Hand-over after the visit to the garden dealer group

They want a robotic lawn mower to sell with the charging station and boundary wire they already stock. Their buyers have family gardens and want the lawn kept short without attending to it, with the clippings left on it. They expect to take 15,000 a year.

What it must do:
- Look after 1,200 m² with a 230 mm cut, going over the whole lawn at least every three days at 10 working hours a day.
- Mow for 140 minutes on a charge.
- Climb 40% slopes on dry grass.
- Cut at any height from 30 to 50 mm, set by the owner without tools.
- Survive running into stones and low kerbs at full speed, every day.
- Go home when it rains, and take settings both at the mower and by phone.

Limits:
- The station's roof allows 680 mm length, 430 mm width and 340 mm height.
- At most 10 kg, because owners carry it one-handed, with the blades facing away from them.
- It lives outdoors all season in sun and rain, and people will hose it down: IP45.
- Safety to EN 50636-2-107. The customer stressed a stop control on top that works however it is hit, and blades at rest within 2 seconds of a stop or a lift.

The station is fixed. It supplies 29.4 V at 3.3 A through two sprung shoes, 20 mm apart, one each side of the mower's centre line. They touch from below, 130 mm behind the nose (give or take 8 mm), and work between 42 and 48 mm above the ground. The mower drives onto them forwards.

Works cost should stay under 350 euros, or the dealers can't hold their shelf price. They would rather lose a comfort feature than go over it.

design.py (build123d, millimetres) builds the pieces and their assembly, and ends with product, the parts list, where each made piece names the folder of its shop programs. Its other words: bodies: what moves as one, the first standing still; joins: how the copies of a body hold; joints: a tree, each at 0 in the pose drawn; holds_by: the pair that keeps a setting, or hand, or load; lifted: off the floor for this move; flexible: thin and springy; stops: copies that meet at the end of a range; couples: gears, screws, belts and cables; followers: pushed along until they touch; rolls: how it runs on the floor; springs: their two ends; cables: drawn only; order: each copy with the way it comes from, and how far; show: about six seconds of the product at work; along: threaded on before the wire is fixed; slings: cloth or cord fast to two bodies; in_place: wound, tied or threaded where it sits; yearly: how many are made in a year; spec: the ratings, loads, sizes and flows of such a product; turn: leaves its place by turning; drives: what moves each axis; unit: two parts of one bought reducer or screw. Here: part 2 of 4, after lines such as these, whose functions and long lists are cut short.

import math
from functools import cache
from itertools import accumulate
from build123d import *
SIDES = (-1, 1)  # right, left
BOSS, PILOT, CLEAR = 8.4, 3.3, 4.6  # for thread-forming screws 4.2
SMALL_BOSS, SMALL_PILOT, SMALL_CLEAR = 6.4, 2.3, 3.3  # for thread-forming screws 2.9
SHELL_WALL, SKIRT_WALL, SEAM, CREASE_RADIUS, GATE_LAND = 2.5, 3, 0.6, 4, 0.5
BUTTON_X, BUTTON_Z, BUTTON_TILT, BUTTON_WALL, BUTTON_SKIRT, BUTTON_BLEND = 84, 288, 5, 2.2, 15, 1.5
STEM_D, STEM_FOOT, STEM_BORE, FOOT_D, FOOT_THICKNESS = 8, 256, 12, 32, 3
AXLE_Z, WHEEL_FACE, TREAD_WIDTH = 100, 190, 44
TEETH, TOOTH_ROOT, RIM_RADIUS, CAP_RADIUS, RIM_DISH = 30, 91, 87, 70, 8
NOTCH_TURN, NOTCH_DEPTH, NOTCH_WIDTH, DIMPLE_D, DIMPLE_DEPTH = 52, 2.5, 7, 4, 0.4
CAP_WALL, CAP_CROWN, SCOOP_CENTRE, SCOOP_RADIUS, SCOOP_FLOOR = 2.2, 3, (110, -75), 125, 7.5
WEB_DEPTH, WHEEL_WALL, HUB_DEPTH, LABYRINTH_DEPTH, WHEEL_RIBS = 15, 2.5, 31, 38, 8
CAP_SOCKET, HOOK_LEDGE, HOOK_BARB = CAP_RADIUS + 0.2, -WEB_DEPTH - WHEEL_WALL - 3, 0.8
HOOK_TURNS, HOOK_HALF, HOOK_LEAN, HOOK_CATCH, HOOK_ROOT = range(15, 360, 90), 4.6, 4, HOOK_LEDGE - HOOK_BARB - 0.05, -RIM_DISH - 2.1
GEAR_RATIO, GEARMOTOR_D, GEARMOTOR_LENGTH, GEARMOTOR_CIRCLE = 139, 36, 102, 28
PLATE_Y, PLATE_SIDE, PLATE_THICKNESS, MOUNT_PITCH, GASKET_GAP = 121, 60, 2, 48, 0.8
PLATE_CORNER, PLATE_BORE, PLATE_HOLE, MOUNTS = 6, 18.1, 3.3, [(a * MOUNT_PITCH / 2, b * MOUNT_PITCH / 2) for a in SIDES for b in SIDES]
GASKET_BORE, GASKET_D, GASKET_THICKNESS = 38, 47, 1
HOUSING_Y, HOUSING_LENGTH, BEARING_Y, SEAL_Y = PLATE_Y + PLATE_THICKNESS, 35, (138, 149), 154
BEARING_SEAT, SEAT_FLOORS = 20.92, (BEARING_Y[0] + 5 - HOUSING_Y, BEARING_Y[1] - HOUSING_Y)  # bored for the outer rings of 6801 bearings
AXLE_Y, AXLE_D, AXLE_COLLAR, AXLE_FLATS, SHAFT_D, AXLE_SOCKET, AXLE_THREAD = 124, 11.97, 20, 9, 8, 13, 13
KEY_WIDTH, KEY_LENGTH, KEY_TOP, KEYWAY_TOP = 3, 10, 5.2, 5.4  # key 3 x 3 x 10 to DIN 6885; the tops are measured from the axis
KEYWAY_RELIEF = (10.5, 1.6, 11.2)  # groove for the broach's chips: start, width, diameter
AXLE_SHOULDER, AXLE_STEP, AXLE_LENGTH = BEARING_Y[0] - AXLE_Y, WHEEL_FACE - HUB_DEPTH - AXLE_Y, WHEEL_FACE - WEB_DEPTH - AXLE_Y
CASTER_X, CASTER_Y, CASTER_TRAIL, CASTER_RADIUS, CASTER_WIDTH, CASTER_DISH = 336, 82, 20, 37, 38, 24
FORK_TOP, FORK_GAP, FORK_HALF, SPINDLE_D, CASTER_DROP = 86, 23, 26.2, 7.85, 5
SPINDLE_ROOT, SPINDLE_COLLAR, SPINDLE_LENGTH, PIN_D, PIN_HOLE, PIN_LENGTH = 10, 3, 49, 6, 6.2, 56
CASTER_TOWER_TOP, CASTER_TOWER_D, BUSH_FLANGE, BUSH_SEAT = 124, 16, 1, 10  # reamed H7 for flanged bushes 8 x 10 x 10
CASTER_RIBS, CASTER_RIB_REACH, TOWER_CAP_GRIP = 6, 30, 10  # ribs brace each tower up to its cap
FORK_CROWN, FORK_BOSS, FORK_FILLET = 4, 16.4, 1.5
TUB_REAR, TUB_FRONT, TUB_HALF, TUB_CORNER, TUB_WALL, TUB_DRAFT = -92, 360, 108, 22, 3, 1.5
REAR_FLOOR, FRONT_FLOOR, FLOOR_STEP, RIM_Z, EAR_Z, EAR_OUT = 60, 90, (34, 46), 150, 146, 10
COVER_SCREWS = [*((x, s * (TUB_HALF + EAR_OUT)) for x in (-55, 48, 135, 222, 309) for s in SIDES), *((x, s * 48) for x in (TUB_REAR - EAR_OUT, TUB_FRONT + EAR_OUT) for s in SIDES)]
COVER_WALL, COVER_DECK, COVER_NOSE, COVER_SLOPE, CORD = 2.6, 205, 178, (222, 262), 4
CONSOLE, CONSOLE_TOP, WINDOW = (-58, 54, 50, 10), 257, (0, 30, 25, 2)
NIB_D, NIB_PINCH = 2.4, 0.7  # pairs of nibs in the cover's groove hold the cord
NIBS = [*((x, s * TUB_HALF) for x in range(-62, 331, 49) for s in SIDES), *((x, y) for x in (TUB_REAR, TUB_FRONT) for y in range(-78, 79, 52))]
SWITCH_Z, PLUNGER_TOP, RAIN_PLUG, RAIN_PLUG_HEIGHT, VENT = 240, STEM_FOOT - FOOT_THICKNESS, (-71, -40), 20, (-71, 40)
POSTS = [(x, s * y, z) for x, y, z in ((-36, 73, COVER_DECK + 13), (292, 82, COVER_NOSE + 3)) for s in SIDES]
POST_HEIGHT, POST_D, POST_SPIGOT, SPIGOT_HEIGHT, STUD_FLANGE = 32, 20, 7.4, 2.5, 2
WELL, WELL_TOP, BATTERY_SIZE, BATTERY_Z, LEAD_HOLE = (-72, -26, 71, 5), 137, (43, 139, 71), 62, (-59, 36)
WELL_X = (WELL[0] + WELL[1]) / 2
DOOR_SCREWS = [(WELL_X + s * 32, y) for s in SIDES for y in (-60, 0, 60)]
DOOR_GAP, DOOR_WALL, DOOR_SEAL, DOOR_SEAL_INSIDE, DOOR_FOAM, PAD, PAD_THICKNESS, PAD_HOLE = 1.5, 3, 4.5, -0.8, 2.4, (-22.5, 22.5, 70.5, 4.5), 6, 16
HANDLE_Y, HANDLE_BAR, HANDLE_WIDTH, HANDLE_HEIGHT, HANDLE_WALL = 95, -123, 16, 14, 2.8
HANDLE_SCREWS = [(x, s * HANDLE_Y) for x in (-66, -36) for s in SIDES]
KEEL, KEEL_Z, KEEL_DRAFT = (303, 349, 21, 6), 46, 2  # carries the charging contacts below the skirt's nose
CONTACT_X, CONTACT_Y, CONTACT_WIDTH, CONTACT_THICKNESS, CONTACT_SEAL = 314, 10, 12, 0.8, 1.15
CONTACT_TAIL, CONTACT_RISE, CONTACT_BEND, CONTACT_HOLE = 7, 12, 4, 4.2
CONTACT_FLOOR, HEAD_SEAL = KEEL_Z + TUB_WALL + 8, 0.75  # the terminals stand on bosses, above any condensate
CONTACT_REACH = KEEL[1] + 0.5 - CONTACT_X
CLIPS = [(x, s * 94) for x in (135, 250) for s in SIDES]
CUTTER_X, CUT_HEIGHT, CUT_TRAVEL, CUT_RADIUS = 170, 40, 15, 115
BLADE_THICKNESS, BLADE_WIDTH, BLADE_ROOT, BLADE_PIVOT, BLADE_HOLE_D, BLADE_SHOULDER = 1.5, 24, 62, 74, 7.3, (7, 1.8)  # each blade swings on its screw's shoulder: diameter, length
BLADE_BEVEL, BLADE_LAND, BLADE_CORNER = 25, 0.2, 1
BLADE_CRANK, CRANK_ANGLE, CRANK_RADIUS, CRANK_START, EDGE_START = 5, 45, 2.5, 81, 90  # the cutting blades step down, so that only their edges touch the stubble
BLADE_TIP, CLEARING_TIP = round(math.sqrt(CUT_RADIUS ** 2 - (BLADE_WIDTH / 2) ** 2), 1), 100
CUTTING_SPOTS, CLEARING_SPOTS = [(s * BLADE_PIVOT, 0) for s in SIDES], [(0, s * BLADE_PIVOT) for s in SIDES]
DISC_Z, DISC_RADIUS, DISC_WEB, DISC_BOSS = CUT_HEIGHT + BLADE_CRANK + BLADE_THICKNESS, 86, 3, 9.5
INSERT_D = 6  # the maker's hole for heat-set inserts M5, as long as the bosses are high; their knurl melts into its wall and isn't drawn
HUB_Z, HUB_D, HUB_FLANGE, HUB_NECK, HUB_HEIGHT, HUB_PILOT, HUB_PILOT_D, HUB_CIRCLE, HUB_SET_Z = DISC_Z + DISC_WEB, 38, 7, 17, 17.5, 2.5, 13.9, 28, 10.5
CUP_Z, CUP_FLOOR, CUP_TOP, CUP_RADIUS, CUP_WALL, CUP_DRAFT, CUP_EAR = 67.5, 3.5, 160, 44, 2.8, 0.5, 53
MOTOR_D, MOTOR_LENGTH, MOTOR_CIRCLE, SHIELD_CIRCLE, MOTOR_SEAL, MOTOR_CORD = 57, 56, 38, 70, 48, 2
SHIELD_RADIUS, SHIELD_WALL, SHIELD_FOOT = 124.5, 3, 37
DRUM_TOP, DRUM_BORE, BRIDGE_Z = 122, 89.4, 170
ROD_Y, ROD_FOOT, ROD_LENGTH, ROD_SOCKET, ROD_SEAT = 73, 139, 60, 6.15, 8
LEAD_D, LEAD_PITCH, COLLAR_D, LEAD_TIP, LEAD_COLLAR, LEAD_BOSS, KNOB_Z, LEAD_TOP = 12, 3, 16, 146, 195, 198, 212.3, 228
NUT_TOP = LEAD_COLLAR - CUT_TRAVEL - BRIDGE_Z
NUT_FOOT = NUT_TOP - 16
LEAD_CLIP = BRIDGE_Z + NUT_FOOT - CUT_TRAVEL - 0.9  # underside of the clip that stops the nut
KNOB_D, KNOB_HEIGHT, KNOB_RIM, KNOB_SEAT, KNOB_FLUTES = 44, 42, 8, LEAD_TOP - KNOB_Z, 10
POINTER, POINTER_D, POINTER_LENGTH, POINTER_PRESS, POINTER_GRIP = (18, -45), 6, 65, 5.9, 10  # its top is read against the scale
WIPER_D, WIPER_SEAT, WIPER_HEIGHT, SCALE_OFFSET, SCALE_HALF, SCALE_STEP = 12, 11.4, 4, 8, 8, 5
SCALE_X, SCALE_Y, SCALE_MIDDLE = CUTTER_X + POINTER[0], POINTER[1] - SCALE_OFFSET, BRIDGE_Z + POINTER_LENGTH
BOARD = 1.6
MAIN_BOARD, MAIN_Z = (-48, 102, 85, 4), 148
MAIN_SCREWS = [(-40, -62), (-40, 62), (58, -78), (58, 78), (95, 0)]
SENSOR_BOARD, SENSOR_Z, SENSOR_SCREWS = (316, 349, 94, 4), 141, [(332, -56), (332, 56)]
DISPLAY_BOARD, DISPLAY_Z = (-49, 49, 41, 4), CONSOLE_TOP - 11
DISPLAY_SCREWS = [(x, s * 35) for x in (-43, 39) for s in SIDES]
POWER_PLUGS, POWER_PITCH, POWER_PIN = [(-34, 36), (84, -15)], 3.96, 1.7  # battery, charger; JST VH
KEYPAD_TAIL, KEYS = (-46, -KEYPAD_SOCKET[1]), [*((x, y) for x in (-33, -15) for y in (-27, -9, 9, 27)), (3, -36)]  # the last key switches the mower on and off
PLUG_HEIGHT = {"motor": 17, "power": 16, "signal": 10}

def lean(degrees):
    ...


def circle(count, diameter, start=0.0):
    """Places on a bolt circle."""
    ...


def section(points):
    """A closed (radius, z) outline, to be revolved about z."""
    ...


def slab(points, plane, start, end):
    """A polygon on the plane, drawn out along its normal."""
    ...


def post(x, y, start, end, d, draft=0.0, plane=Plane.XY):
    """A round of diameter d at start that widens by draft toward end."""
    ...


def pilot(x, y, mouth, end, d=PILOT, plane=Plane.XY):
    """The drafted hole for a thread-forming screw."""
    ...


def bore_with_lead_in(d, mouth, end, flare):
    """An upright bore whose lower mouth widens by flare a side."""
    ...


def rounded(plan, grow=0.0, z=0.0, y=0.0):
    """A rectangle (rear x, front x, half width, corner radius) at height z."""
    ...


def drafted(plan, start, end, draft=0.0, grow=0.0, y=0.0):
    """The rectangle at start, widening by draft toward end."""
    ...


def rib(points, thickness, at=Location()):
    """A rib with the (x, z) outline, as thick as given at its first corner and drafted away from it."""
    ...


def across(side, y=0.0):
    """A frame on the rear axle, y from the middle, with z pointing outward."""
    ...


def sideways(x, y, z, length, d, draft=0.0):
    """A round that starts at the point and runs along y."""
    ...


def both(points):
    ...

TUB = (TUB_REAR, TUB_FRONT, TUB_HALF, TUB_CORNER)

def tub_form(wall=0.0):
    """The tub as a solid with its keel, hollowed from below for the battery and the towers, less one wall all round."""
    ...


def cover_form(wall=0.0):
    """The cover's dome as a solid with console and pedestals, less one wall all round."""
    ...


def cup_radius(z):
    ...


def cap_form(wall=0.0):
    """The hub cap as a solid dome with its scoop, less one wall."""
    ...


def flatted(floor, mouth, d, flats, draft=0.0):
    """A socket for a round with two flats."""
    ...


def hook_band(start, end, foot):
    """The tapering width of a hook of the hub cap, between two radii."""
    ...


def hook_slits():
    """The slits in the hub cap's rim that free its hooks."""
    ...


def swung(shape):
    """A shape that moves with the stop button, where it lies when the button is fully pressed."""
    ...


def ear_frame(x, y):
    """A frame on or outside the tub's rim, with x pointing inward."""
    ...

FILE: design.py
@cache
def make_tub():
    floor, low = FRONT_FLOOR + TUB_WALL - 1, REAR_FLOOR + TUB_WALL - 1
    casters = [(CASTER_X, s * CASTER_Y) for s in SIDES]
    boards = [*((x, y, MAIN_Z) for x, y in MAIN_SCREWS), *((x, y, SENSOR_Z) for x, y in SENSOR_SCREWS)]
    seat = BUSH_SEAT / 2
    bore = Solid.revolve(section([(0, FRONT_FLOOR), (seat + 0.4, FRONT_FLOOR), (seat, FRONT_FLOOR + 0.7), (seat, CASTER_TOWER_TOP - 0.7), (seat + 0.4, CASTER_TOWER_TOP), (0, CASTER_TOWER_TOP)]), 360, Axis.Z)
    with BuildPart() as tub:
        add(tub_form())
        # Outside: bosses for the cover, a pad for each wheel drive
        add([post(x, y, EAR_Z, EAR_Z - 17, BOSS + 0.4, -0.6) for x, y in COVER_SCREWS])
        add([rib([(0, EAR_Z), (EAR_OUT + 2, EAR_Z), (EAR_OUT + 2, EAR_Z - 24), (0, EAR_Z - 16)], 2.6, ear_frame(x, y)) for x, y in COVER_SCREWS])
        for side in SIDES:
            frame = Plane(across(side))
            add([post(0, 0, PLATE_Y - GASKET_GAP, TUB_HALF - 4, GASKET_D - 1, 1, frame), *(post(x, y, PLATE_Y, TUB_HALF - 4, BOSS + 0.4, 1, frame) for x, y in MOUNTS)])
        add(tub_form(TUB_WALL), mode=Mode.SUBTRACT)
        # Inside: the cutter's drum and its gussets, caster towers and their ribs, motor saddles, bosses, cable clips
        add([post(CUTTER_X, 0, DRUM_TOP, floor, DRUM_BORE + 6, 0.6), *(post(x, y, CASTER_TOWER_TOP, floor, CASTER_TOWER_D, 1) for x, y in casters)])
        add([rib([(DRUM_BORE / 2 + 1, floor), (DRUM_BORE / 2 + 24, floor), (DRUM_BORE / 2 + 23, floor + 3), (DRUM_BORE / 2 + 1, floor + 18)], 2.2, Pos(CUTTER_X, 0, 0) * Rot(0, 0, 22.5 + 45 * k)) for k in range(8)])
        rib_top = CASTER_TOWER_TOP - TOWER_CAP_GRIP
        brace = [(seat + 1, floor), (CASTER_RIB_REACH, floor), (CASTER_RIB_REACH - 1, floor + 10), (CASTER_RIB_REACH - 10, rib_top), (seat + 1, rib_top)]
        add([rib(brace, 2.2, Pos(x, y, 0) * Rot(0, 0, 360 * (k + 0.5) / CASTER_RIBS)) & tub_form(TUB_WALL / 2) for x, y in casters for k in range(CASTER_RIBS)])
        add([rib([(-16, low), (22, low), (21.5, AXLE_Z - 10), (-15.5, AXLE_Z - 10)], 2.6, Pos(0, s * 42, 0)) for s in SIDES])
        add([post(x, y, REAR_FLOOR + 15, low, BOSS, 0.6) for x, y in (*DOOR_SCREWS, *HANDLE_SCREWS)])
        add([post(x, y, z, z - 9, SMALL_BOSS, 1) for x, y, z in boards] + [post(CUTTER_X, ROD_Y, ROD_FOOT + ROD_SEAT, ROD_FOOT - 1, 11, 1)])
        add([rib([(-4, floor), (4, floor), (3.6, floor + 15), (-3.6, floor + 15)], 2.2, Pos(x, y + s * 3.8, 0)) for x, y in CLIPS for s in SIDES])
        # In the keel: a boss for each contact's terminal, and a wall between the two
        add([*(post(CONTACT_X, s * CONTACT_Y, CONTACT_FLOOR, KEEL_Z + TUB_WALL - 1, 9.6, 1) for s in SIDES), rib([(KEEL[0] + 2, KEEL_Z + 2), (KEEL[1] - 2, KEEL_Z + 2), (KEEL[1] - 2, CONTACT_FLOOR + 7), (KEEL[0] + 2, CONTACT_FLOOR + 7)], 2.2)])
        # Bores and holes
        add([post(CUTTER_X, 0, FRONT_FLOOR, DRUM_TOP, DRUM_BORE, CUP_DRAFT), post(CUTTER_X, ROD_Y, ROD_FOOT, RIM_Z, ROD_SOCKET, 0.6),
             *(bore.moved(Pos(x, y)) for x, y in casters),
             *(post(CONTACT_X, s * CONTACT_Y, KEEL_Z, top, d, draft) for s in SIDES for d, top, draft in ((CONTACT_HOLE, CONTACT_FLOOR, 0.6), (8, KEEL_Z + CONTACT_SEAL, 0))), post(*LEAD_HOLE, WELL_TOP - 1, WELL_TOP + 4, 18),
             *(pilot(x, y, EAR_Z, EAR_Z - 14.5) for x, y in COVER_SCREWS), *(pilot(x, y, REAR_FLOOR, REAR_FLOOR + 12.5) for x, y in (*DOOR_SCREWS, *HANDLE_SCREWS)),
             *(pilot(x, y, z, z - 9, SMALL_PILOT) for x, y, z in boards)], mode=Mode.SUBTRACT)
        for side in SIDES:
            frame = Plane(across(side))
            add([post(0, 0, TUB_HALF - 8, PLATE_Y, GASKET_BORE, 0.6, frame), post(0, 0, 38, 46, GEARMOTOR_D + 0.6, 0, frame), *(pilot(x, y, PLATE_Y, PLATE_Y - 14.2, plane=frame) for x, y in MOUNTS)], mode=Mode.SUBTRACT)
    return tub.part


@cache
def make_cover():
    groove, rod_top, wiper_top = RIM_Z + CORD * 0.75, ROD_FOOT + ROD_LENGTH + 0.5, COVER_DECK + WIPER_HEIGHT
    pointer, scale_top = (SCALE_X, POINTER[1]), SCALE_MIDDLE + CUT_TRAVEL + 3
    with BuildPart() as cover:
        add(cover_form())
        # Rim with the seal's groove, and an ear at each screw
        add(drafted(TUB, EAR_Z, groove + COVER_WALL, -1, 3.6))
        with BuildSketch(Plane.XY.offset(EAR_Z)):
            for x, y in COVER_SCREWS:
                with Locations(ear_frame(x, y)):
                    Circle(5.5)
                    Rectangle(EAR_OUT - 2, 11, align=(Align.MIN, Align.CENTER))
        extrude(amount=3)
        add([cover_form(COVER_WALL), drafted(TUB, EAR_Z, groove, -1, 1) - drafted(TUB, EAR_Z, groove, 1, -TUB_WALL - 1)], mode=Mode.SUBTRACT)
        for x, y in NIBS:
            with Locations(ear_frame(x, y)):
                add([post(TUB_WALL / 2 + s * ((CORD + NIB_D) / 2 - NIB_PINCH / 2), 0, RIM_Z + 0.3, groove + 0.5, NIB_D) for s in SIDES])
        # Bearing of the height screw, socket of the guide rod, ribs on which the stop button lands, spigots and bosses for the posts, bosses for the display board
        add([post(CUTTER_X, 0, LEAD_BOSS, COVER_DECK - 1, 18, 1), post(CUTTER_X, 0, KNOB_Z - 0.3, COVER_DECK - 1, 18, 1), post(CUTTER_X, ROD_Y, rod_top - ROD_SEAT, COVER_DECK - 1, 10.5, 1)])
        landing = swung(post(BUTTON_X, 0, PLUNGER_TOP, PLUNGER_TOP + 10, FOOT_D + 8))
        add([rib([(9.5, SWITCH_Z - 1), (14.6, SWITCH_Z - 1), (14, PLUNGER_TOP), (9.8, PLUNGER_TOP)], 2.8, Pos(BUTTON_X, 0, 0) * Rot(0, 0, 45 + 90 * k)) - landing for k in range(4)])
        add([post(x, y, z, z + SPIGOT_HEIGHT, POST_SPIGOT) - post(x, y, z, z + SPIGOT_HEIGHT, CLEAR) for x, y, z in POSTS])
        add(Solid.revolve(section([(0, rod_top - ROD_SEAT), (ROD_SOCKET / 2 + 1, rod_top - ROD_SEAT), (ROD_SOCKET / 2 + 0.07, rod_top - ROD_SEAT + 1.2), (ROD_SOCKET / 2, rod_top), (2, rod_top),
                                   (1.9, COVER_DECK - COVER_WALL), (0, COVER_DECK - COVER_WALL)]), 360, Axis.Z).moved(Pos(CUTTER_X, ROD_Y)), mode=Mode.SUBTRACT)
        add([post(x, y, z - 14, z - 1, BOSS, 0.6) for x, y, z in POSTS] + [post(x, y, DISPLAY_Z, CONSOLE_TOP - 1, SMALL_BOSS, 1) for x, y in DISPLAY_SCREWS])
        # The scale of the cutting height, from 25 to 55, and the seat of the pointer's wiper
        add([post(*pointer, wiper_top, COVER_DECK - 1, WIPER_D + 4.6, 1), rib([(-SCALE_HALF - 1, COVER_DECK - 1), (SCALE_HALF + 1, COVER_DECK - 1), (SCALE_HALF, scale_top), (-SCALE_HALF, scale_top)], 3, Pos(SCALE_X, SCALE_Y)),
             rib([(0, COVER_DECK - 1), (8, COVER_DECK - 1), (1.8, scale_top - 8), (0, scale_top - 8)], 2.2, Pos(SCALE_X, SCALE_Y) * Rot(0, 0, -90))])
        with BuildSketch(Plane((SCALE_X, SCALE_Y + 0.6, SCALE_MIDDLE), (-1, 0, 0), (0, 1, 0))):
            for rise in range(-CUT_TRAVEL, CUT_TRAVEL + 1, SCALE_STEP):
                with Locations((0, rise)):
                    Rectangle(9 if (CUT_HEIGHT + rise) % 10 else 13, 1)
        extrude(amount=2, mode=Mode.SUBTRACT)
        add(bore_with_lead_in(POINTER_D + 1, COVER_DECK - COVER_WALL, COVER_DECK, 1).moved(Pos(*pointer)), mode=Mode.SUBTRACT)
        add([post(*pointer, COVER_DECK, wiper_top - 1, WIPER_SEAT), post(*pointer, wiper_top - 1, wiper_top, WIPER_SEAT, 20)], mode=Mode.SUBTRACT)
        add([bore_with_lead_in(LEAD_D + 0.2, LEAD_BOSS, KNOB_Z, 0.7).moved(Pos(CUTTER_X, 0)), post(BUTTON_X, 0, SWITCH_Z - 4, SWITCH_Z, 12.2), *(post(x, y, COVER_DECK - 4, COVER_DECK, 9) for x, y in (RAIN_PLUG, VENT)),
             drafted(WINDOW, CONSOLE_TOP - 4, CONSOLE_TOP + 1), drafted((KEYPAD_TAIL[0] - 1.5, KEYPAD_TAIL[0] + 1.5, 6, 1), CONSOLE_TOP - 4, CONSOLE_TOP + 1, y=KEYPAD_TAIL[1]),
             *(pilot(x, y, z, z - 11.5) for x, y, z in POSTS), *(pilot(x, y, DISPLAY_Z, DISPLAY_Z + 9, SMALL_PILOT) for x, y in DISPLAY_SCREWS),
             *(post(x, y, EAR_Z, EAR_Z + 3, CLEAR + 0.4) for x, y in COVER_SCREWS)], mode=Mode.SUBTRACT)
    return cover.part


@cache
def make_battery_door():
    top = REAR_FLOOR - DOOR_GAP
    with BuildPart() as door:
        with BuildSketch(Plane.XY.offset(top)):
            add(rounded(WELL, DOOR_SEAL + 1.5))
            add(rounded((DOOR_SCREWS[0][0] - 5.5, DOOR_SCREWS[-1][0] + 5.5, DOOR_SCREWS[-1][1] + 6, 5)))
        extrude(amount=-DOOR_WALL)
        add([post(x, y, top, REAR_FLOOR, 8) for x, y in DOOR_SCREWS])
        add(drafted(WELL, top, BATTERY_Z, -1, DOOR_SEAL_INSIDE) - drafted(WELL, top, BATTERY_Z, 3, -2.8))  # pilots the door and carries the pack
        add([rib([(WELL[0] + 2, top), (WELL[1] - 2, top), (WELL[1] - 2, BATTERY_Z), (WELL[0] + 2, BATTERY_Z)], 1.8, Pos(0, y, 0)) for y in (-45, -15, 15, 45)])
        add([post(x, y, top - DOOR_WALL, REAR_FLOOR, CLEAR) for x, y in DOOR_SCREWS], mode=Mode.SUBTRACT)
    return door.part


def make_door_gasket():
    with BuildPart() as gasket:
        with BuildSketch():
            add(rounded(WELL, DOOR_SEAL))
            add(rounded(WELL, DOOR_SEAL_INSIDE), mode=Mode.SUBTRACT)
        extrude(amount=DOOR_FOAM)
    return gasket.part


def make_battery_pad():
    with BuildPart() as pad:
        extrude(rounded(PAD), amount=PAD_THICKNESS)
        with Locations((LEAD_HOLE[0] - WELL_X, LEAD_HOLE[1])):
            Hole(PAD_HOLE / 2)
    return pad.part


def handle_form(wall=0.0):
    """The carrying handle as a solid U, less one wall below and at the sides."""
    plan, half, foot = (HANDLE_BAR, 60, HANDLE_Y, 30), HANDLE_WIDTH / 2 - wall, REAR_FLOOR - HANDLE_HEIGHT + wall
    form = drafted(plan, REAR_FLOOR, foot, -2, half) - drafted(plan, REAR_FLOOR, foot, 2, -half)
    end = HANDLE_SCREWS[-1][0] + 13 - wall
    form = form.split(Plane((end, 0, REAR_FLOOR), z_dir=(-1, 0, lean(2))), Keep.TOP)
    return form.fillet(4 - wall, form.faces().sort_by(Axis.Z)[0].edges().filter_by(lambda e: e.center().X < end - 2))


@cache
def make_handle():
    foot = REAR_FLOOR - HANDLE_HEIGHT
    with BuildPart() as handle:
        add(handle_form())
        add(handle_form(HANDLE_WALL), mode=Mode.SUBTRACT)
        add([post(x, y, REAR_FLOOR, foot + 2.5, 12.6, 1) for x, y in HANDLE_SCREWS])
        add([rib([(-6, foot + 2), (6, foot + 2), (6.5, REAR_FLOOR - 1), (-6.5, REAR_FLOOR - 1)], 2, Pos(HANDLE_BAR, y, 0)) for y in (-60, -30, 0, 30, 60)])
        add([cut for x, y in HANDLE_SCREWS for cut in (post(x, y, REAR_FLOOR - 3, foot - 1, 8.6, 1), post(x, y, REAR_FLOOR - 4, REAR_FLOOR, CLEAR))], mode=Mode.SUBTRACT)
    return handle.part


def make_charging_contact():  # origin at its screw, under the keel; the bent nose leads the station's shoe in and keeps the strip from turning
    t, r, nose = CONTACT_THICKNESS, CONTACT_BEND, CONTACT_REACH
    with BuildPart() as contact:
        with BuildSketch(Plane.XZ) as side:
            Polygon((-CONTACT_TAIL, -t), (nose + t, -t), (nose + t, CONTACT_RISE), (nose, CONTACT_RISE), (nose, 0), (-CONTACT_TAIL, 0), align=None)
            fillet(side.vertices().sort_by_distance((nose + t, -t))[0], r + t)
            fillet(side.vertices().sort_by_distance((nose, 0))[0], r)
        extrude(amount=CONTACT_WIDTH / 2, both=True)
        Hole(CONTACT_HOLE / 2)
    return contact.part


# ---------------------------------------------------------------- Drive wheels

@cache
def make_wheel():
    w, socket, under_web = WHEEL_WALL, CAP_SOCKET, -WEB_DEPTH - WHEEL_WALL
    with BuildPart() as wheel:
        revolve(section([(0, -WEB_DEPTH), (socket, -WEB_DEPTH), (socket + 0.1, -RIM_DISH), (RIM_RADIUS - 1, 0), (RIM_RADIUS, 0), (RIM_RADIUS + 1, -TREAD_WIDTH / 2), (RIM_RADIUS, -TREAD_WIDTH),
                         (RIM_RADIUS - w + 0.4, -TREAD_WIDTH), (RIM_RADIUS - w, -3.6), (socket + w + 0.1, -RIM_DISH - 1.6), (socket + w, HOOK_LEDGE), (socket, HOOK_LEDGE), (socket, under_web),
                         (18.4, under_web), (18.1, -LABYRINTH_DEPTH), (16.2, -LABYRINTH_DEPTH), (15.9, under_web), (9.6, under_web), (9.4, -HUB_DEPTH), (0, -HUB_DEPTH)]))
        # Ribs, the socket for the axle's flats, windows for the cap's hooks
        add([rib([(socket + 1, -RIM_DISH - 1), (RIM_RADIUS - 1.5, -3), (RIM_RADIUS - 1.5, 1 - HUB_DEPTH), (9, 1 - HUB_DEPTH), (9, under_web + 1), (socket + 1, under_web + 1)], 1.9, Rot(0, 0, HOOK_TURNS[0] + 360 * (k + 0.5) / WHEEL_RIBS)) for k in range(WHEEL_RIBS)])
        add(flatted(-HUB_DEPTH, -WEB_DEPTH, AXLE_D + 0.15, AXLE_FLATS + 0.1), mode=Mode.SUBTRACT)
        with BuildSketch(Plane.XY.offset(-WEB_DEPTH)):
            with PolarLocations(CAP_RADIUS, len(HOOK_TURNS), HOOK_TURNS[0]):
                Rectangle(12, 13)
            Circle(socket, mode=Mode.INTERSECT)
        extrude(amount=-w, mode=Mode.SUBTRACT)
    return wheel.part


@cache
def make_tread():
    half = TREAD_WIDTH / 2
    tooth = lambda z, less: Wire.make_polygon([(TOOTH_ROOT - 2, -3.9 + less, z), (AXLE_Z - less, -1.9 + less, z), (AXLE_Z - less, 1.9 - less, z), (TOOTH_ROOT - 2, 3.9 - less, z)])
    with BuildPart() as tread:
        revolve(section([(RIM_RADIUS, 0), (TOOTH_ROOT - 0.3, 0), (TOOTH_ROOT, -half), (TOOTH_ROOT - 0.3, -2 * half), (RIM_RADIUS, -2 * half), (RIM_RADIUS + 1, -half)]))
        with PolarLocations(0, TEETH, start_angle=90):
            add(Solid.make_loft([tooth(0, 0.25), tooth(-half, 0), tooth(-2 * half, 0.25)], ruled=True))
    return tread.part


@cache
def make_hub_cap():
    catch, edge, barb = HOOK_CATCH, CAP_RADIUS, CAP_SOCKET + HOOK_BARB
    with BuildPart() as cap:
        add(cap_form())
        add(cap_form(CAP_WALL), mode=Mode.SUBTRACT)
        split(bisect_by=Plane.XY.offset(-WEB_DEPTH))
        add(post(0, 0, -CAP_CROWN - DIMPLE_DEPTH, 0, DIMPLE_D, 45), mode=Mode.SUBTRACT)
        # Hooks, freed by slits; their barbs return at 45 degrees, so that the cap can be levered off
        barbs = Solid.revolve(section([(edge - 1.9, 0.5 - WEB_DEPTH), (edge - 0.2, 0.5 - WEB_DEPTH), (edge - 0.15, catch + barb - edge + 0.15), (barb, catch), (barb, catch - 0.6), (edge - 0.6, catch - 3.4), (edge - 1.7, catch - 3.4)]), 360, Axis.Z)
        with PolarLocations(0, len(HOOK_TURNS), HOOK_TURNS[0]):
            add(barbs & hook_band(edge - 5, edge + 2, catch - 4))
        add(hook_slits(), mode=Mode.SUBTRACT)
        with BuildSketch(Plane.XY):  # a notch to lever it off
            with PolarLocations(edge, 1, start_angle=NOTCH_TURN):
                Rectangle(2 * NOTCH_DEPTH, NOTCH_WIDTH)
        extrude(amount=-WEB_DEPTH, mode=Mode.SUBTRACT)
        split(bisect_by=Plane.YZ.offset(CAP_SOCKET - GATE_LAND), keep=Keep.BOTTOM)  # a land for the gate
    return cap.part


@cache
def make_bearing_housing():  # z = 0 on the motor plate
    (inner, outer), seat = SEAT_FLOORS, BEARING_SEAT / 2
    with BuildPart() as housing:
        with BuildSketch(Plane.XY.offset(GASKET_GAP)):
            RectangleRounded(PLATE_SIDE, PLATE_SIDE, PLATE_CORNER)
        extrude(amount=4 - GASKET_GAP, taper=1)
        revolve(section([(0, 3), (21, 3), (20.8, 9), (14, 9), (13.6, HOUSING_LENGTH), (0, HOUSING_LENGTH)]))
        add([rib([(12, 3), (28, 3), (27.5, 8), (14.5, 26), (12, 26)], 2.4, Rot(0, 0, 90 * k)) for k in range(4)])
        with Locations(*MOUNTS):
            Cylinder(4.5, 1, align=(Align.CENTER, Align.CENTER, Align.MIN))
            Hole(CLEAR / 2)
        revolve(section([(0, 0), (18.2, 0), (18, 6), (11, 6), (10.8, inner - 5.5), (seat, inner - 5), (seat, inner), (9.4, inner), (9.3, (inner + outer) / 2), (9.4, outer), (seat, outer),
                         (seat, HOUSING_LENGTH - 0.5), (10.9, HOUSING_LENGTH), (0, HOUSING_LENGTH)]), mode=Mode.SUBTRACT)
    return housing.part


def make_motor_plate():
    with BuildPart() as plate:
        with BuildSketch():
            RectangleRounded(PLATE_SIDE, PLATE_SIDE, PLATE_CORNER)
            Circle(PLATE_BORE / 2, mode=Mode.SUBTRACT)
            with Locations(*circle(4, GEARMOTOR_CIRCLE, 45)):
                Circle(PLATE_HOLE / 2, mode=Mode.SUBTRACT)
            with Locations(*MOUNTS):
                Circle(CLEAR / 2, mode=Mode.SUBTRACT)
        extrude(amount=PLATE_THICKNESS)
    return plate.part


def make_drive_gasket():
    with BuildPart() as gasket:
        with BuildSketch():
            Circle(GASKET_D / 2)
            Circle(GASKET_BORE / 2, mode=Mode.SUBTRACT)
        extrude(amount=GASKET_THICKNESS)
    return gasket.part


def make_axle():  # z = 0 at the motor's end
    r, collar, thread = AXLE_D / 2, AXLE_COLLAR / 2, AXLE_LENGTH - AXLE_THREAD
    with BuildPart() as axle:
        revolve(section([(SHAFT_D / 2 + 0.4, 0), (collar - 0.5, 0), (collar, 0.5), (collar, AXLE_SHOULDER - 1.5), (collar - 0.5, AXLE_SHOULDER - 1), (r + 2, AXLE_SHOULDER - 1), (r + 1, AXLE_SHOULDER), (r, AXLE_SHOULDER),
                         (r, AXLE_LENGTH - 0.7), (r - 0.7, AXLE_LENGTH), (3, AXLE_LENGTH), (3, thread), (2.5, thread), (2.5, thread - 4), (0, thread - 4.9), (0, AXLE_SOCKET), (SHAFT_D / 2, AXLE_SOCKET), (SHAFT_D / 2, 0.4)]))
        with Locations(*[(s * (AXLE_FLATS / 2 + 2), 0, AXLE_STEP) for s in SIDES]):
            Box(4, 14, 20, align=(Align.CENTER, Align.CENTER, Align.MIN), mode=Mode.SUBTRACT)
        start, width, d = KEYWAY_RELIEF
        add(post(0, 0, start, start + width, d), mode=Mode.SUBTRACT)
        Box(KEYWAY_TOP, KEY_WIDTH, start, align=(Align.MIN, Align.CENTER, Align.MIN), mode=Mode.SUBTRACT)
    return axle.part


# ---------------------------------------------------------------- Casters

CASTER_PEGS = circle(2, 28, 45)


@cache
def make_caster_half():  # z = 0 on the seam; two halves are pegged and welded together
    r, side, wall, bore = CASTER_RADIUS, CASTER_WIDTH / 2, 3, PIN_D / 2 + 0.12
    with BuildPart() as half:
        with BuildSketch(Plane.XZ) as profile:
            Polygon((bore + 0.1, 0), (6, 0), (6.3, side - 4 - wall), (CASTER_DISH - 2.4, side - 4 - wall), (CASTER_DISH + 1.2, side - wall), (r - wall - 0.7, side - wall), (r - wall, 0), (r, 0), (r - 0.8, side),
                    (CASTER_DISH, side), (CASTER_DISH - 3.6, side - 4), (6.2, side - 4), (6, FORK_GAP - 0.5), (bore + 0.13, FORK_GAP - 0.5), (bore, side / 2), align=None)
            fillet(profile.vertices().sort_by_distance((r, side))[0], 11)
            fillet(profile.vertices().sort_by_distance((r - wall - 0.7, side - wall))[0], 7.6)
        revolve()
        add([pin for x, y in CASTER_PEGS for pin in (post(x, y, 0, side - 6, 3.6, 0.6), post(x, y, 0, -4, 3, -0.6), post(x, -y, 0, side - 6, 6, 0.6))])
        add([post(x, -y, 0, side - 7, 3.1, -0.6) for x, y in CASTER_PEGS], mode=Mode.SUBTRACT)
    return half.part


@cache
def make_caster_fork():  # origin on the ground under the swivel
    crown, root, r = FORK_TOP - FORK_CROWN, FORK_TOP - SPINDLE_ROOT, FORK_BOSS / 2
    with BuildPart() as fork:
        with BuildSketch(Plane.XZ):
            with BuildLine():
                Line((-CASTER_TRAIL - 10, FORK_TOP), (13, FORK_TOP))
                Line((13, FORK_TOP), (12, crown - 2))
                CenterArc((-CASTER_TRAIL, CASTER_RADIUS), 8, 180, 180)
            make_hull()
        extrude(amount=FORK_HALF + 1, both=True)
        add(slab(both([(CASTER_RADIUS - 10, FORK_HALF - 0.2), (FORK_TOP + 1, FORK_HALF + 0.4)]), Plane((0, 0, 0), (0, 0, 1), (-1, 0, 0)), -40, 40), mode=Mode.INTERSECT)
        add(slab(both([(CASTER_RADIUS - 10, FORK_GAP + 0.1), (crown - 1, FORK_GAP - 0.4), (crown, FORK_GAP - 1.4)]), Plane((0, 0, 0), (0, 0, 1), (-1, 0, 0)), -40, 40), mode=Mode.SUBTRACT)
        with BuildSketch(Plane.XZ) as boss:
            Polygon((0, root), (r - 2, root), (r, root + 1.5), (r + 0.1, crown), (r + 2, crown), (r + 2, crown + 1), (0, crown + 1), align=None)
            fillet(boss.vertices().sort_by_distance((r + 0.1, crown))[0], FORK_FILLET)
        revolve()
        add([rib([(5, crown + 1), (FORK_GAP + 1, crown + 1), (FORK_GAP + 1, root + 0.5), (5, root + 0.5)], 2, Rot(0, 0, s * 90)) for s in SIDES])
        add([post(0, 0, root, FORK_TOP, SPINDLE_D - 0.08), sideways(-CASTER_TRAIL, -30, CASTER_RADIUS, 60, PIN_HOLE)], mode=Mode.SUBTRACT)
    return fork.part


SPINDLE_GROOVE, PIN_GROOVE = CASTER_TOWER_TOP + BUSH_FLANGE + CASTER_DROP - FORK_TOP, 2 * FORK_HALF + 0.3
SPINDLE_CLIP, PIN_CLIP = (7, SPINDLE_GROOVE, SPINDLE_GROOVE + 0.95), (5, PIN_GROOVE, PIN_GROOVE + 0.75)  # grooves to DIN 6799: diameter, from, to
SPINDLE_PROFILE = [(0, -SPINDLE_ROOT), (SPINDLE_D / 2 - 0.5, -SPINDLE_ROOT), (SPINDLE_D / 2, 0.5 - SPINDLE_ROOT), (SPINDLE_D / 2, 0), (6.5, 0), (6.5, SPINDLE_COLLAR), (SPINDLE_D / 2, SPINDLE_COLLAR),
                   (SPINDLE_D / 2, SPINDLE_LENGTH - 0.5), (SPINDLE_D / 2 - 0.5, SPINDLE_LENGTH), (0, SPINDLE_LENGTH)]
PIN_PROFILE = [(0, -2), (4.6, -2), (5, -1.6), (5, 0), (PIN_D / 2, 0), (PIN_D / 2, PIN_LENGTH - 0.5), (PIN_D / 2 - 0.5, PIN_LENGTH), (0, PIN_LENGTH)]


def grooved_pin(profile, groove):
    d, start, end = groove
    with BuildPart() as pin:
        revolve(section(profile))
        revolve(section([(d / 2, start), (d, start), (d, end), (d / 2, end)]), mode=Mode.SUBTRACT)
    return pin.part


def make_caster_spindle():  # z = 0 on the fork, in which its knurled end is pressed
    return grooved_pin(SPINDLE_PROFILE, SPINDLE_CLIP)


def make_caster_pin():  # z = 0 under its head
    return grooved_pin(PIN_PROFILE, PIN_CLIP)


# ---------------------------------------------------------------- Cutter, about its axis

BELLOWS_WALL, DRUM_GRIP, CUP_GRIP = 2, DRUM_BORE / 2 + 2.8, cup_radius(CUP_TOP) - 0.3
TIE_WIDTH, TIE_GRIP, CUP_STEP = 4.8, BELLOWS_WALL - 0.3, CUP_TOP - 4.6  # the upper tie shuts on a step of the cup, which limits the cuff's squeeze
BELLOWS_LINE = [*((r, DRUM_TOP + z) for r, z in ((DRUM_GRIP, -8), (DRUM_GRIP, 0.5), (48.4, 1.5), (57, 7.5), (48, 13.5), (57, 19.5), (46, 26), (CUP_GRIP, 27))), (CUP_GRIP, CUP_STEP)]


@cache
def make_motor_cup():
    floor, top, step = CUP_Z + CUP_FLOOR, cup_radius(CUP_TOP), CUP_GRIP + TIE_GRIP
    with BuildPart() as cup:
        revolve(section([(11.1, CUP_Z - 3.5), (13.4, CUP_Z - 3.5), (13.6, CUP_Z), (CUP_RADIUS - 1, CUP_Z), (cup_radius(CUP_Z + 1), CUP_Z + 1), (cup_radius(CUP_STEP), CUP_STEP), (step, CUP_STEP), (step, CUP_TOP - 3),
                         (top + 4, CUP_TOP - 3), (top + 4, CUP_TOP), (top - CUP_WALL + 0.1, CUP_TOP), (CUP_RADIUS - CUP_WALL, floor), (11.1, floor)]))
        with BuildSketch(Plane.XY.offset(floor)):  # groove for the motor's O-ring
            Circle(MOTOR_SEAL / 2 + 1.35 * MOTOR_CORD)
            Circle(MOTOR_SEAL / 2, mode=Mode.SUBTRACT)
        extrude(amount=-0.75 * MOTOR_CORD, mode=Mode.SUBTRACT)
        with BuildSketch(Plane.XY.offset(CUP_TOP)):
            SlotOverall(2 * CUP_EAR + 12, 16, rotation=90)
            Circle(top, mode=Mode.SUBTRACT)
        extrude(amount=-3)
        add([post(0, s * CUP_EAR, BRIDGE_Z, CUP_TOP, BOSS, 1) for s in SIDES] + [post(x, y, CUP_Z + 15, floor, BOSS, 0.6) for x, y in circle(4, SHIELD_CIRCLE, 45)])
        add([*(pilot(0, s * CUP_EAR, BRIDGE_Z, CUP_TOP - 1.2) for s in SIDES), *(pilot(x, y, CUP_Z, CUP_Z + 12.5) for x, y in circle(4, SHIELD_CIRCLE, 45)),
             *(post(x, y, CUP_Z, floor, 4.4) for x, y in circle(4, MOTOR_CIRCLE))], mode=Mode.SUBTRACT)
    return cup.part


def make_bellows():
    with BuildPart() as bellows:
        revolve(section([*BELLOWS_LINE, *((r + BELLOWS_WALL, z) for r, z in reversed(BELLOWS_LINE))]))
    return bellows.part


@cache
def make_lift_bridge():  # z = 0 on the cup's bosses
    top = NUT_TOP
    with BuildPart() as bridge:
        with BuildSketch():
            with BuildLine():
                CenterArc((0, 0), 14, 0, 360)
                CenterArc((0, ROD_Y), 8, 0, 360)
                CenterArc((0, -CUP_EAR), 8, 0, 360)
                CenterArc(POINTER, 7, 0, 360)
            make_hull()
        extrude(amount=3)
        add([post(0, 0, NUT_FOOT, 0, 18, 0.6), post(0, 0, top, 3, 18, 0.6), post(0, ROD_Y, -5, 0, 11, 1), post(0, ROD_Y, 5, 3, 11, 1), post(*POINTER, POINTER_GRIP, 3, 11.6, 1)])
        add([rib([(3.5, 2), (length, 2), (length - 1, 4), (7, top - 1), (3.5, top - 1)], 2.2, Pos(a * 6.2, 0, 0) * Rot(0, 0, s * 90)) for a in SIDES for s, length in ((1, ROD_Y - 6), (-1, CUP_EAR))])
        add([post(0, 0, NUT_FOOT, top, LEAD_D), post(0, ROD_Y, -5, 5, 6.4), post(*POINTER, 0, POINTER_GRIP, POINTER_PRESS), *(post(0, s * CUP_EAR, 0, 3, CLEAR + 0.4) for s in SIDES)], mode=Mode.SUBTRACT)
    return bridge.part


LEAD_FLAT, LEAD_RELIEF, LEAD_NECK, LEAD_PILOT, LEAD_THREAD = KNOB_Z - 0.5 - LEAD_BOSS, 6, 8, 4, 11
LEAD_GROOVE = (6, 2, 9.7)  # for the O-ring: start, width, diameter
LEAD_CLIP_GROOVE = (LEAD_CLIP - LEAD_BOSS, 0.95, 7)  # to DIN 6799


def make_height_screw():  # z = 0 under the cover's boss; thread 12 x 3, self-locking
    r, tip, collar, top = LEAD_D / 2, LEAD_TIP - LEAD_BOSS, LEAD_COLLAR - LEAD_BOSS, LEAD_TOP - LEAD_BOSS
    neck, thread = LEAD_NECK / 2, top - LEAD_THREAD
    with BuildPart() as screw:
        revolve(section([(0, tip), (neck, tip), (neck, tip + LEAD_PILOT), (r, tip + LEAD_PILOT + r - neck), (r, collar - LEAD_RELIEF), (neck, collar - LEAD_RELIEF), (neck, collar), (COLLAR_D / 2, collar), (COLLAR_D / 2, 0), (r, 0),
                         (r, top - 0.7), (r - 0.7, top), (2.5, top), (2.5, thread), (2.1, thread), (2.1, thread - 3), (0, thread - 3.8)]))
        for start, width, d in (LEAD_GROOVE, LEAD_CLIP_GROOVE):
            revolve(section([(d / 2, start), (r + 1, start), (r + 1, start + width), (d / 2, start + width)]), mode=Mode.SUBTRACT)
        with Locations(*[(s * (AXLE_FLATS / 2 + 2), 0, LEAD_FLAT) for s in SIDES]):
            Box(4, 14, 20, align=(Align.CENTER, Align.CENTER, Align.MIN), mode=Mode.SUBTRACT)
    return screw.part


@cache
def make_height_knob():
    r, seat = KNOB_D / 2, KNOB_SEAT
    with BuildPart() as knob:
        revolve(section([(2.7, seat + 3), (5.6, seat + 3), (6, KNOB_HEIGHT), (r - 2.5, KNOB_HEIGHT), (r - 0.6, KNOB_HEIGHT - 2), (r, KNOB_RIM), (r - 2.3, KNOB_RIM), (r - 3, KNOB_HEIGHT - 2.5), (8.6, KNOB_HEIGHT - 2.5), (8.2, 0), (2.7, 0)]))
        add([rib([(r - 1.5, KNOB_RIM), (r + 2, KNOB_RIM), (r + 1.4, KNOB_HEIGHT - 5), (r - 1.5, KNOB_HEIGHT - 3)], 2.8, Rot(0, 0, 360 * k / KNOB_FLUTES)) for k in range(KNOB_FLUTES)])
        add(flatted(seat, 0, LEAD_D + 0.04, AXLE_FLATS + 0.04, 0.55), mode=Mode.SUBTRACT)
    return knob.part


@cache
def make_blade_shield():
    r, w = SHIELD_RADIUS, SHIELD_WALL
    with BuildPart() as shield:
        with BuildSketch(Plane.XZ) as profile:
            Polygon((25, CUP_Z - w), (r - 1 - w, CUP_Z - w), (r - w, SHIELD_FOOT), (r, SHIELD_FOOT), (r - 1.1, CUP_Z), (25, CUP_Z), align=None)
            fillet(profile.vertices().sort_by_distance((r - 1.1, CUP_Z))[0], 12)
            fillet(profile.vertices().sort_by_distance((r - 1 - w, CUP_Z - w))[0], 12 - w)
        revolve()
        add(post(0, 0, CUP_Z - 1, CUP_Z + 5, 2 * CUP_RADIUS + 5.6, -2) - post(0, 0, CUP_Z - 1, CUP_Z + 5, 2 * CUP_RADIUS + 0.5, 2))  # pilots on the cup
        add([rib([(CUP_RADIUS + 1.5, CUP_Z - 1.5), (r - 10, CUP_Z - 1.5), (r - 15, CUP_Z + 3), (CUP_RADIUS + 1.5, CUP_Z + 4.5)], 2.2, Rot(0, 0, 30 * k)) for k in range(12)])
        add([post(x, y, CUP_Z - w, CUP_Z, CLEAR) for x, y in circle(4, SHIELD_CIRCLE, 45)], mode=Mode.SUBTRACT)
    return shield.part

@cache
def make_blade_disc():  # z = 0 on the cutting blades, which lie along x; the clearing blades lie along y on the bosses
    r, web, spots = DISC_RADIUS, DISC_WEB, (*CUTTING_SPOTS, *CLEARING_SPOTS)
    with BuildPart() as disc:
        revolve(section([(HUB_PILOT_D / 2 + 0.05, 0), (r, 0), (r - 0.2, 8), (r - 2.6, 8), (r - 2.8, web), (HUB_D / 2 + 3.4, web), (HUB_D / 2 + 3.2, 8), (HUB_D / 2 + 1.2, 8), (HUB_D / 2 + 1, web), (HUB_PILOT_D / 2 + 0.05, web)]))
        add([rib([(HUB_D / 2 + 2, web - 1), (r - 2, web - 1), (r - 2, 7), (HUB_D / 2 + 2, 7)], 2, Rot(0, 0, 22.5 + 45 * k)) for k in range(8)])
        add([post(x, y, DISC_BOSS, web - 1, 2 * INSERT_D + 0.4, 1) for x, y in spots])
        add([*(post(x, y, 0, DISC_BOSS, INSERT_D - 0.09, 0.55) for x, y in spots), *(post(x, y, 0, web, 4.4) for x, y in circle(3, HUB_CIRCLE, 30))], mode=Mode.SUBTRACT)
    return disc.part


def make_blade_hub():  # z = 0 on the disc
    r, neck, pilot, bore = HUB_D / 2, HUB_NECK / 2, HUB_PILOT_D / 2, SHAFT_D / 2
    with BuildPart() as hub:
        revolve(section([(bore, 0.3 - HUB_PILOT), (bore + 0.3, -HUB_PILOT), (pilot - 0.4, -HUB_PILOT), (pilot, 0.4 - HUB_PILOT), (pilot, 0), (r, 0), (r, HUB_FLANGE - 0.5), (r - 0.5, HUB_FLANGE), (neck, HUB_FLANGE), (neck, HUB_HEIGHT - 0.5), (neck - 0.5, HUB_HEIGHT),
                         (bore + 0.3, HUB_HEIGHT), (bore, HUB_HEIGHT - 0.3)]))
        add([*(post(x, y, 0, HUB_FLANGE, 4) for x, y in circle(3, HUB_CIRCLE, 30)), sideways(0, 0, HUB_SET_Z, 10, 4)], mode=Mode.SUBTRACT)  # M4
    return hub.part


def bevels(start, end):
    """What is ground off the top of both edges of a reversible blade."""
    half, rise = BLADE_WIDTH / 2, BLADE_THICKNESS - BLADE_LAND
    return [slab([(s * half, BLADE_LAND), (s * half, BLADE_THICKNESS), (s * (half - rise / lean(BLADE_BEVEL)), BLADE_THICKNESS)], Plane.YZ, start, end) for s in SIDES]


def make_cutting_blade():  # x from the cutter's axis, z = 0 under its edges
    t, drop, run, corner = BLADE_THICKNESS, BLADE_CRANK, BLADE_CRANK / lean(CRANK_ANGLE), BLADE_THICKNESS * lean(CRANK_ANGLE / 2)
    lower, upper = [(CRANK_START, drop), (CRANK_START + run, 0)], [(CRANK_START + run + corner, t), (CRANK_START + corner, drop + t)]
    with BuildPart() as blade:
        with BuildSketch(Plane.XZ) as side:
            Polygon((BLADE_ROOT, drop), *lower, (BLADE_TIP, 0), (BLADE_TIP, t), *upper, (BLADE_ROOT, drop + t), align=None)
            for point, radius in zip((*lower, *upper), (CRANK_RADIUS, CRANK_RADIUS + t) * 2):
                fillet(side.vertices().sort_by_distance(point)[0], radius)
        extrude(amount=BLADE_WIDTH / 2, both=True)
        add(bevels(EDGE_START, BLADE_TIP), mode=Mode.SUBTRACT)
        with Locations((BLADE_PIVOT, 0, drop + t)):
            Hole(BLADE_HOLE_D / 2)
    return blade.part


def make_clearing_blade():  # x from the cutter's axis
    with BuildPart() as blade:
        extrude(rounded((BLADE_ROOT, CLEARING_TIP, BLADE_WIDTH / 2, BLADE_CORNER)), amount=BLADE_THICKNESS)
        add(bevels(BLADE_ROOT, CLEARING_TIP), mode=Mode.SUBTRACT)
        with Locations((BLADE_PIVOT, 0, BLADE_THICKNESS)):
            Hole(BLADE_HOLE_D / 2)
    return blade.part


# ---------------------------------------------------------------- Boards

def bare_board(plan, screws, pins=()):
    with BuildPart() as board:
        with BuildSketch():
            add(rounded(plan))
            with Locations(*screws):
                Circle(1.6, mode=Mode.SUBTRACT)
            for pin in pins:
                with Locations(pin):
                    Circle(POWER_PIN / 2, mode=Mode.SUBTRACT)
        extrude(amount=BOARD)
    return board.part


def make_main_board():
    return bare_board(MAIN_BOARD, MAIN_SCREWS, [(x, y + k * POWER_PITCH) for x, y in POWER_PLUGS for k in (-1, 0, 1)])


def make_sensor_board():
    return bare_board(SENSOR_BOARD, SENSOR_SCREWS)


def make_display_board():
    return bare_board(DISPLAY_BOARD, DISPLAY_SCREWS)


# ---------------------------------------------------------------- Bought parts

def screw(d, length, head_d, head_height, kind):
    """A "tapping", "pan", "button" or "cap" screw."""
    r, head = d / 2, head_d / 2
    tip = [(0, -length), (0.1 * d, -length), (r, 0.8 * d - length)] if kind == "tapping" else [(0, -length), (r - 0.12 * d, -length), (r, 0.12 * d - length)]
    crown = {"button": [(0.15, 1), (0.4, 0.9), (0.75, 0.68), (1, 0.4)], "cap": [(0.9, 1), (1, 0.91)]}.get(kind, [(0.55, 1), (0.85, 0.86), (1, 0.64)])
    with BuildPart() as part:
        revolve(section([*tip, (r, 0), (head, 0), *((head * w, head_height * h) for h, w in crown), (0, head_height)]))
        with BuildSketch(Plane.XY.offset(head_height)):
            RegularPolygon(0.42 * d if kind == "cap" else 0.31 * d, 6, major_radius=False)
        extrude(amount=-0.55 * head_height, mode=Mode.SUBTRACT)
    return part.part


def countersunk_screw(d, length, head_d):  # z = 0 on top of its head
    r, head = d / 2, head_d / 2
    with BuildPart() as part:
        revolve(section([(0, -length), (0.1 * d, -length), (r, 0.8 * d - length), (r, r - head), (head, 0), (0, 0)]))
        with BuildSketch():
            RegularPolygon(0.31 * d, 6, major_radius=False)
        extrude(amount=-0.4 * d, mode=Mode.SUBTRACT)
    return part.part


def sealing_screw():  # M4 x 20, with a groove under its pan head for an O-ring
    with BuildPart() as part:
        add(screw(4, 20, 8, 3.1, "pan"))
        add(sleeve(4, 6.7, HEAD_SEAL), mode=Mode.SUBTRACT)
    return part.part


def blade_screw():  # M5 x 12, with a shoulder under its head on which the blade swings
    d, length = BLADE_SHOULDER
    with BuildPart() as part:
        add(screw(5, 12, 9.5, 2.75, "button"))
        add(post(0, 0, -length, 0, d))
    return part.part


def set_screw(d, length):
    with BuildPart() as part:
        revolve(section([(0, -length), (0.39 * d, -length), (d / 2, 0.11 * d - length), (d / 2, 0), (0, 0)]))
        with BuildSketch():
            RegularPolygon(d / 4, 6, major_radius=False)
        extrude(amount=-0.39 * length, mode=Mode.SUBTRACT)
    return part.part


def lock_nut(d, flats, body, height):
    with BuildPart() as nut:
        with BuildSketch():
            RegularPolygon(flats / 2, 6, major_radius=False)
        extrude(amount=body)
        add(post(0, 0, body, height, flats - 0.5, -15))
        Hole(d / 2)
    return nut.part


def turned(*points):
    """A round bought part from its (radius, z) outline."""
    with BuildPart() as part:
        revolve(section(points))
    return part.part


def sleeve(bore, outside, height):
    return turned((bore / 2, 0), (outside / 2, 0), (outside / 2, height), (bore / 2, height))


def dowel(d, length):
    return turned((0, 0), (0.4 * d, 0), (d / 2, 0.1 * d), (d / 2, length - 0.1 * d), (0.4 * d, length), (0, length))


def magnet(d, height):
    return turned((0, 0), (d / 2 - 0.2, 0), (d / 2, 0.2), (d / 2, height - 0.2), (d / 2 - 0.2, height), (0, height))


def e_clip(groove, outside, thickness):
    with BuildPart() as clip:
        with BuildSketch():
            Circle(outside / 2)
            Circle(groove / 2, mode=Mode.SUBTRACT)
            Rectangle(outside, 0.85 * groove, align=(Align.MIN, Align.CENTER), mode=Mode.SUBTRACT)
        extrude(amount=thickness)
    return clip.part


def o_ring(bore, cord):
    with BuildPart() as ring:
        Torus((bore + cord) / 2, cord / 2)
    return ring.part


def rim_seal():
    with BuildPart() as seal:
        path = rounded(TUB, -TUB_WALL / 2).outer_wire()
        with BuildSketch(Plane(path @ 0, z_dir=path % 0)):
            Circle(CORD / 2)
        sweep(path=path)
    return seal.part


def gearmotor_case():  # z = 0 on its face: planetary gearbox, stator and Hall cover
    r, back = GEARMOTOR_D / 2, -GEARMOTOR_LENGTH
    with BuildPart() as case:
        revolve(section([(4.1, 2), (9, 2), (9, 0), (r, 0), (r, -41), (r - 0.5, -41), (r - 0.5, -43), (r, -43), (r, back + 10), (r - 0.6, back + 10), (r - 1, back), (0, back),
                         (0, back + 4), (2.1, back + 4), (2.1, back + 14), (9.5, back + 14), (9.5, -48), (2.1, -48), (2.1, -40), (12.3, -40), (12.3, -10), (4.1, -10)]))
        add([post(x, y, 0, -6, 3) for x, y in circle(4, GEARMOTOR_CIRCLE, 45)], mode=Mode.SUBTRACT)
    return case.part


def gearmotor_rotor():
    back = -GEARMOTOR_LENGTH
    return turned((0, back + 4.2), (2.05, back + 4.2), (2.05, back + 14.2), (9, back + 14.2), (9, -48.2), (2.05, -48.2), (2.05, -39.8), (3.5, -39.8), (3.5, -33), (0, -33))


def gearmotor_output():  # planet carrier and 8 mm shaft with its key
    with BuildPart() as output:
        revolve(section([(0, -32.5), (12, -32.5), (12, -10.1), (4.05, -10.1), (4.05, 2), (SHAFT_D / 2 - 0.01, 2), (SHAFT_D / 2 - 0.01, 13.5), (3.5, 14), (0, 14)]))
        with Locations((KEY_TOP, 0, AXLE_Y - PLATE_Y + 0.3)):
            Box(KEY_WIDTH, KEY_WIDTH - 0.02, KEY_LENGTH, align=(Align.MAX, Align.CENTER, Align.MIN))
    return output.part


def blade_motor_case():  # z = 0 on its face; the shaft points down
    r, top = MOTOR_D / 2, MOTOR_LENGTH
    with BuildPart() as case:
        revolve(section([(5.05, -2), (11, -2), (11, 0), (r, 0), (r, 8), (r - 0.6, 8), (r - 0.6, top - 12), (r, top - 12), (r, top - 2), (r - 2, top), (0, top), (0, top - 4), (4.05, top - 4), (4.05, top - 12), (14.5, top - 12), (14.5, 9), (5.05, 9)]))
        add([post(x, y, 0, 8, 4) for x, y in circle(4, MOTOR_CIRCLE)], mode=Mode.SUBTRACT)
    return case.part


ROTOR_TIP = HUB_Z - HUB_PILOT + 0.5 - CUP_Z - CUP_FLOOR


def blade_motor_rotor():  # 8 mm shaft with a flat, tapped M5
    shoulder, r = HUB_Z + HUB_HEIGHT - CUP_Z - CUP_FLOOR, SHAFT_D / 2 - 0.01
    with BuildPart() as rotor:
        revolve(section([(2.5, ROTOR_TIP), (r, ROTOR_TIP), (r, shoulder), (5, shoulder), (5, 9.1), (14, 9.1), (14, MOTOR_LENGTH - 12.1), (4, MOTOR_LENGTH - 12.1), (4, MOTOR_LENGTH - 4.2), (0, MOTOR_LENGTH - 4.2), (0, ROTOR_TIP + 13), (2.5, ROTOR_TIP + 13)]))
        with Locations((0, 3.5, ROTOR_TIP)):
            Box(8, 2, 17, align=(Align.CENTER, Align.MIN, Align.MIN), mode=Mode.SUBTRACT)
    return rotor.part


def battery():  # fourteen 18650 cells in a sleeve, with the protection board and its socket on top, and a pull loop folded flat underneath
    with BuildPart() as pack:
        Box(*BATTERY_SIZE, align=(Align.CENTER, Align.CENTER, Align.MIN))
        fillet(pack.edges().filter_by(Axis.Z), 9)
        with Locations((LEAD_HOLE[0] - WELL_X, LEAD_HOLE[1], BATTERY_SIZE[2])):
            Box(7, 12, PLUG_HEIGHT["signal"], align=(Align.CENTER, Align.CENTER, Align.MIN))
        with BuildSketch(Plane.XZ):
            with Locations((0, -1.2)):
                SlotOverall(36, 3)
                SlotOverall(35, 2, mode=Mode.SUBTRACT)
        extrude(amount=10, both=True)
    return pack.part


def plug(kind, length, width):
    """A header with its keyed, latched plug, long way along y."""
    height = PLUG_HEIGHT[kind]
    with BuildPart() as part:
        Box(width, length, 0.6 * height, align=(Align.CENTER, Align.CENTER, Align.MIN))
        Box(width - 1.4, length - 1.4, height, align=(Align.CENTER, Align.CENTER, Align.MIN))
        with Locations((width / 2, 0, 0.35 * height)):
            Box(2.4, 3.5, 0.55 * height, align=(Align.CENTER, Align.CENTER, Align.MIN))
    return part.part


def flat_cable_socket():  # long way along y, with its mouth toward -x
    with BuildPart() as socket:
        extrude(rounded((-4.2, 1.1, 6.6, 0.3)), amount=1.9)
        add(drafted((-5, -1, 4.6, 0.3), 0.7, 1.2), mode=Mode.SUBTRACT)
    return socket.part


def ring_terminal():
    with BuildPart() as terminal:
        with BuildSketch():
            Circle(4)
            Rectangle(10, 3, align=(Align.MIN, Align.CENTER))
            Circle(2.15, mode=Mode.SUBTRACT)
        extrude(amount=0.8)
        add(post(0, 2.1, 8, 17, 4, 0, Plane.YZ))
    return terminal.part


def display():
    with BuildPart() as module:
        extrude(rounded((-19, 19, 29, 1), z=2), amount=4)
        add([drafted((x - 1.3, x + 1.3, 10, 0.3), 0, 2) for x in (-17.5, 16)])  # its spacer and its pin header
        extrude(rounded((-14.5, 14.5, 24.5, 2), z=6), amount=4.5)
    return module.part


def keypad():
    with BuildPart() as foil:
        extrude(rounded((CONSOLE[0], CONSOLE[1] - 7, *CONSOLE[2:]), -3), amount=0.8)
        extrude(rounded(WINDOW, 2), amount=0.8, mode=Mode.SUBTRACT)
        add([post(x, y, 0.8, 1.5, 11, -40) for x, y in KEYS])
    return foil.part


def display_window():
    with BuildPart() as pane:
        extrude(rounded(WINDOW, 2), amount=0.8)
    return pane.part


def stop_switch():  # z = 0 on the panel; it opens after 2 mm of its 5
    return turned((4.1, 3), (7.5, 3), (8, 0), (6, 0), (6, -COVER_WALL), (6.5, -COVER_WALL - 0.1), (5.8, -7), (5.8, -22), (0, -22), (0, -10), (5.1, -10), (5.1, 0), (4.1, 0))


def stop_plunger():
    top = PLUNGER_TOP - SWITCH_Z
    return turned((0, -5), (5, -5), (5, 0), (4, 0), (4, top - 0.5), (3.5, top), (0, top))


def panel_plug():  # z = 0 on the panel: a socket on its gasket, with the plug in it
    top = RAIN_PLUG_HEIGHT
    return turned((0, top), (3, top), (4.5, top - 6), (4.5, 9), (5.5, 9), (5.5, 3), (7, 2), (7, 0), (4.45, 0), (4.45, -COVER_WALL), (4.9, -COVER_WALL - 0.1), (4.2, -10), (0, -10))


def tower_cap():  # z = 0 on the tower
    r = CASTER_TOWER_D / 2 - 0.2
    return turned((r, -TOWER_CAP_GRIP), (r + 1.5, -TOWER_CAP_GRIP), (r + 1.5, 14.5), (r, 16), (0, 16), (0, 14.5), (r, 14.5))


def flanged_bush():  # z = 0 under its flange
    seat = BUSH_SEAT / 2 + 0.03
    return turned((4.03, -BUSH_FLANGE), (7.5, -BUSH_FLANGE), (7.5, 0), (seat, 0), (seat, 8.2), (seat - 0.4, 9), (4.03, 9))


def cable_tie(radius):
    with BuildPart() as tie:
        add(sleeve(2 * radius, 2 * radius + 2.4, TIE_WIDTH))
        with Locations((radius + 0.5, 0, -1.4)):
            Box(4.5, 7.5, TIE_WIDTH + 1.4, align=(Align.MIN, Align.CENTER, Align.MIN))
    return tie.part


def vent():
    return turned((0, 4), (6, 4), (7, 2), (7, 0), (4.45, 0), (4.45, -COVER_WALL), (4.9, -COVER_WALL - 0.1), (4.2, -7), (3.2, -7), (3.2, 2), (0, 2))


# ---------------------------------------------------------------- Places

POSE = Rot(0, 0, -90)
FLIP = Rot(180, 0, 0)
MOTOR_Z = CUP_Z + CUP_FLOOR


def at(x, y, z):
    return POSE * Pos(x, y, z)


def on_axle(side, y):
    return POSE * across(side, y)


def on_cutter(z, x=0.0, y=0.0):
    return at(CUTTER_X + x, y, z)


def on_caster(side, z=0.0):
    return at(CASTER_X, side * CASTER_Y, z)


def on_caster_axle(side, y=0.0):
    return on_caster(side) * Pos(-CASTER_TRAIL, y, CASTER_RADIUS) * Rot(-90, 0, 0)
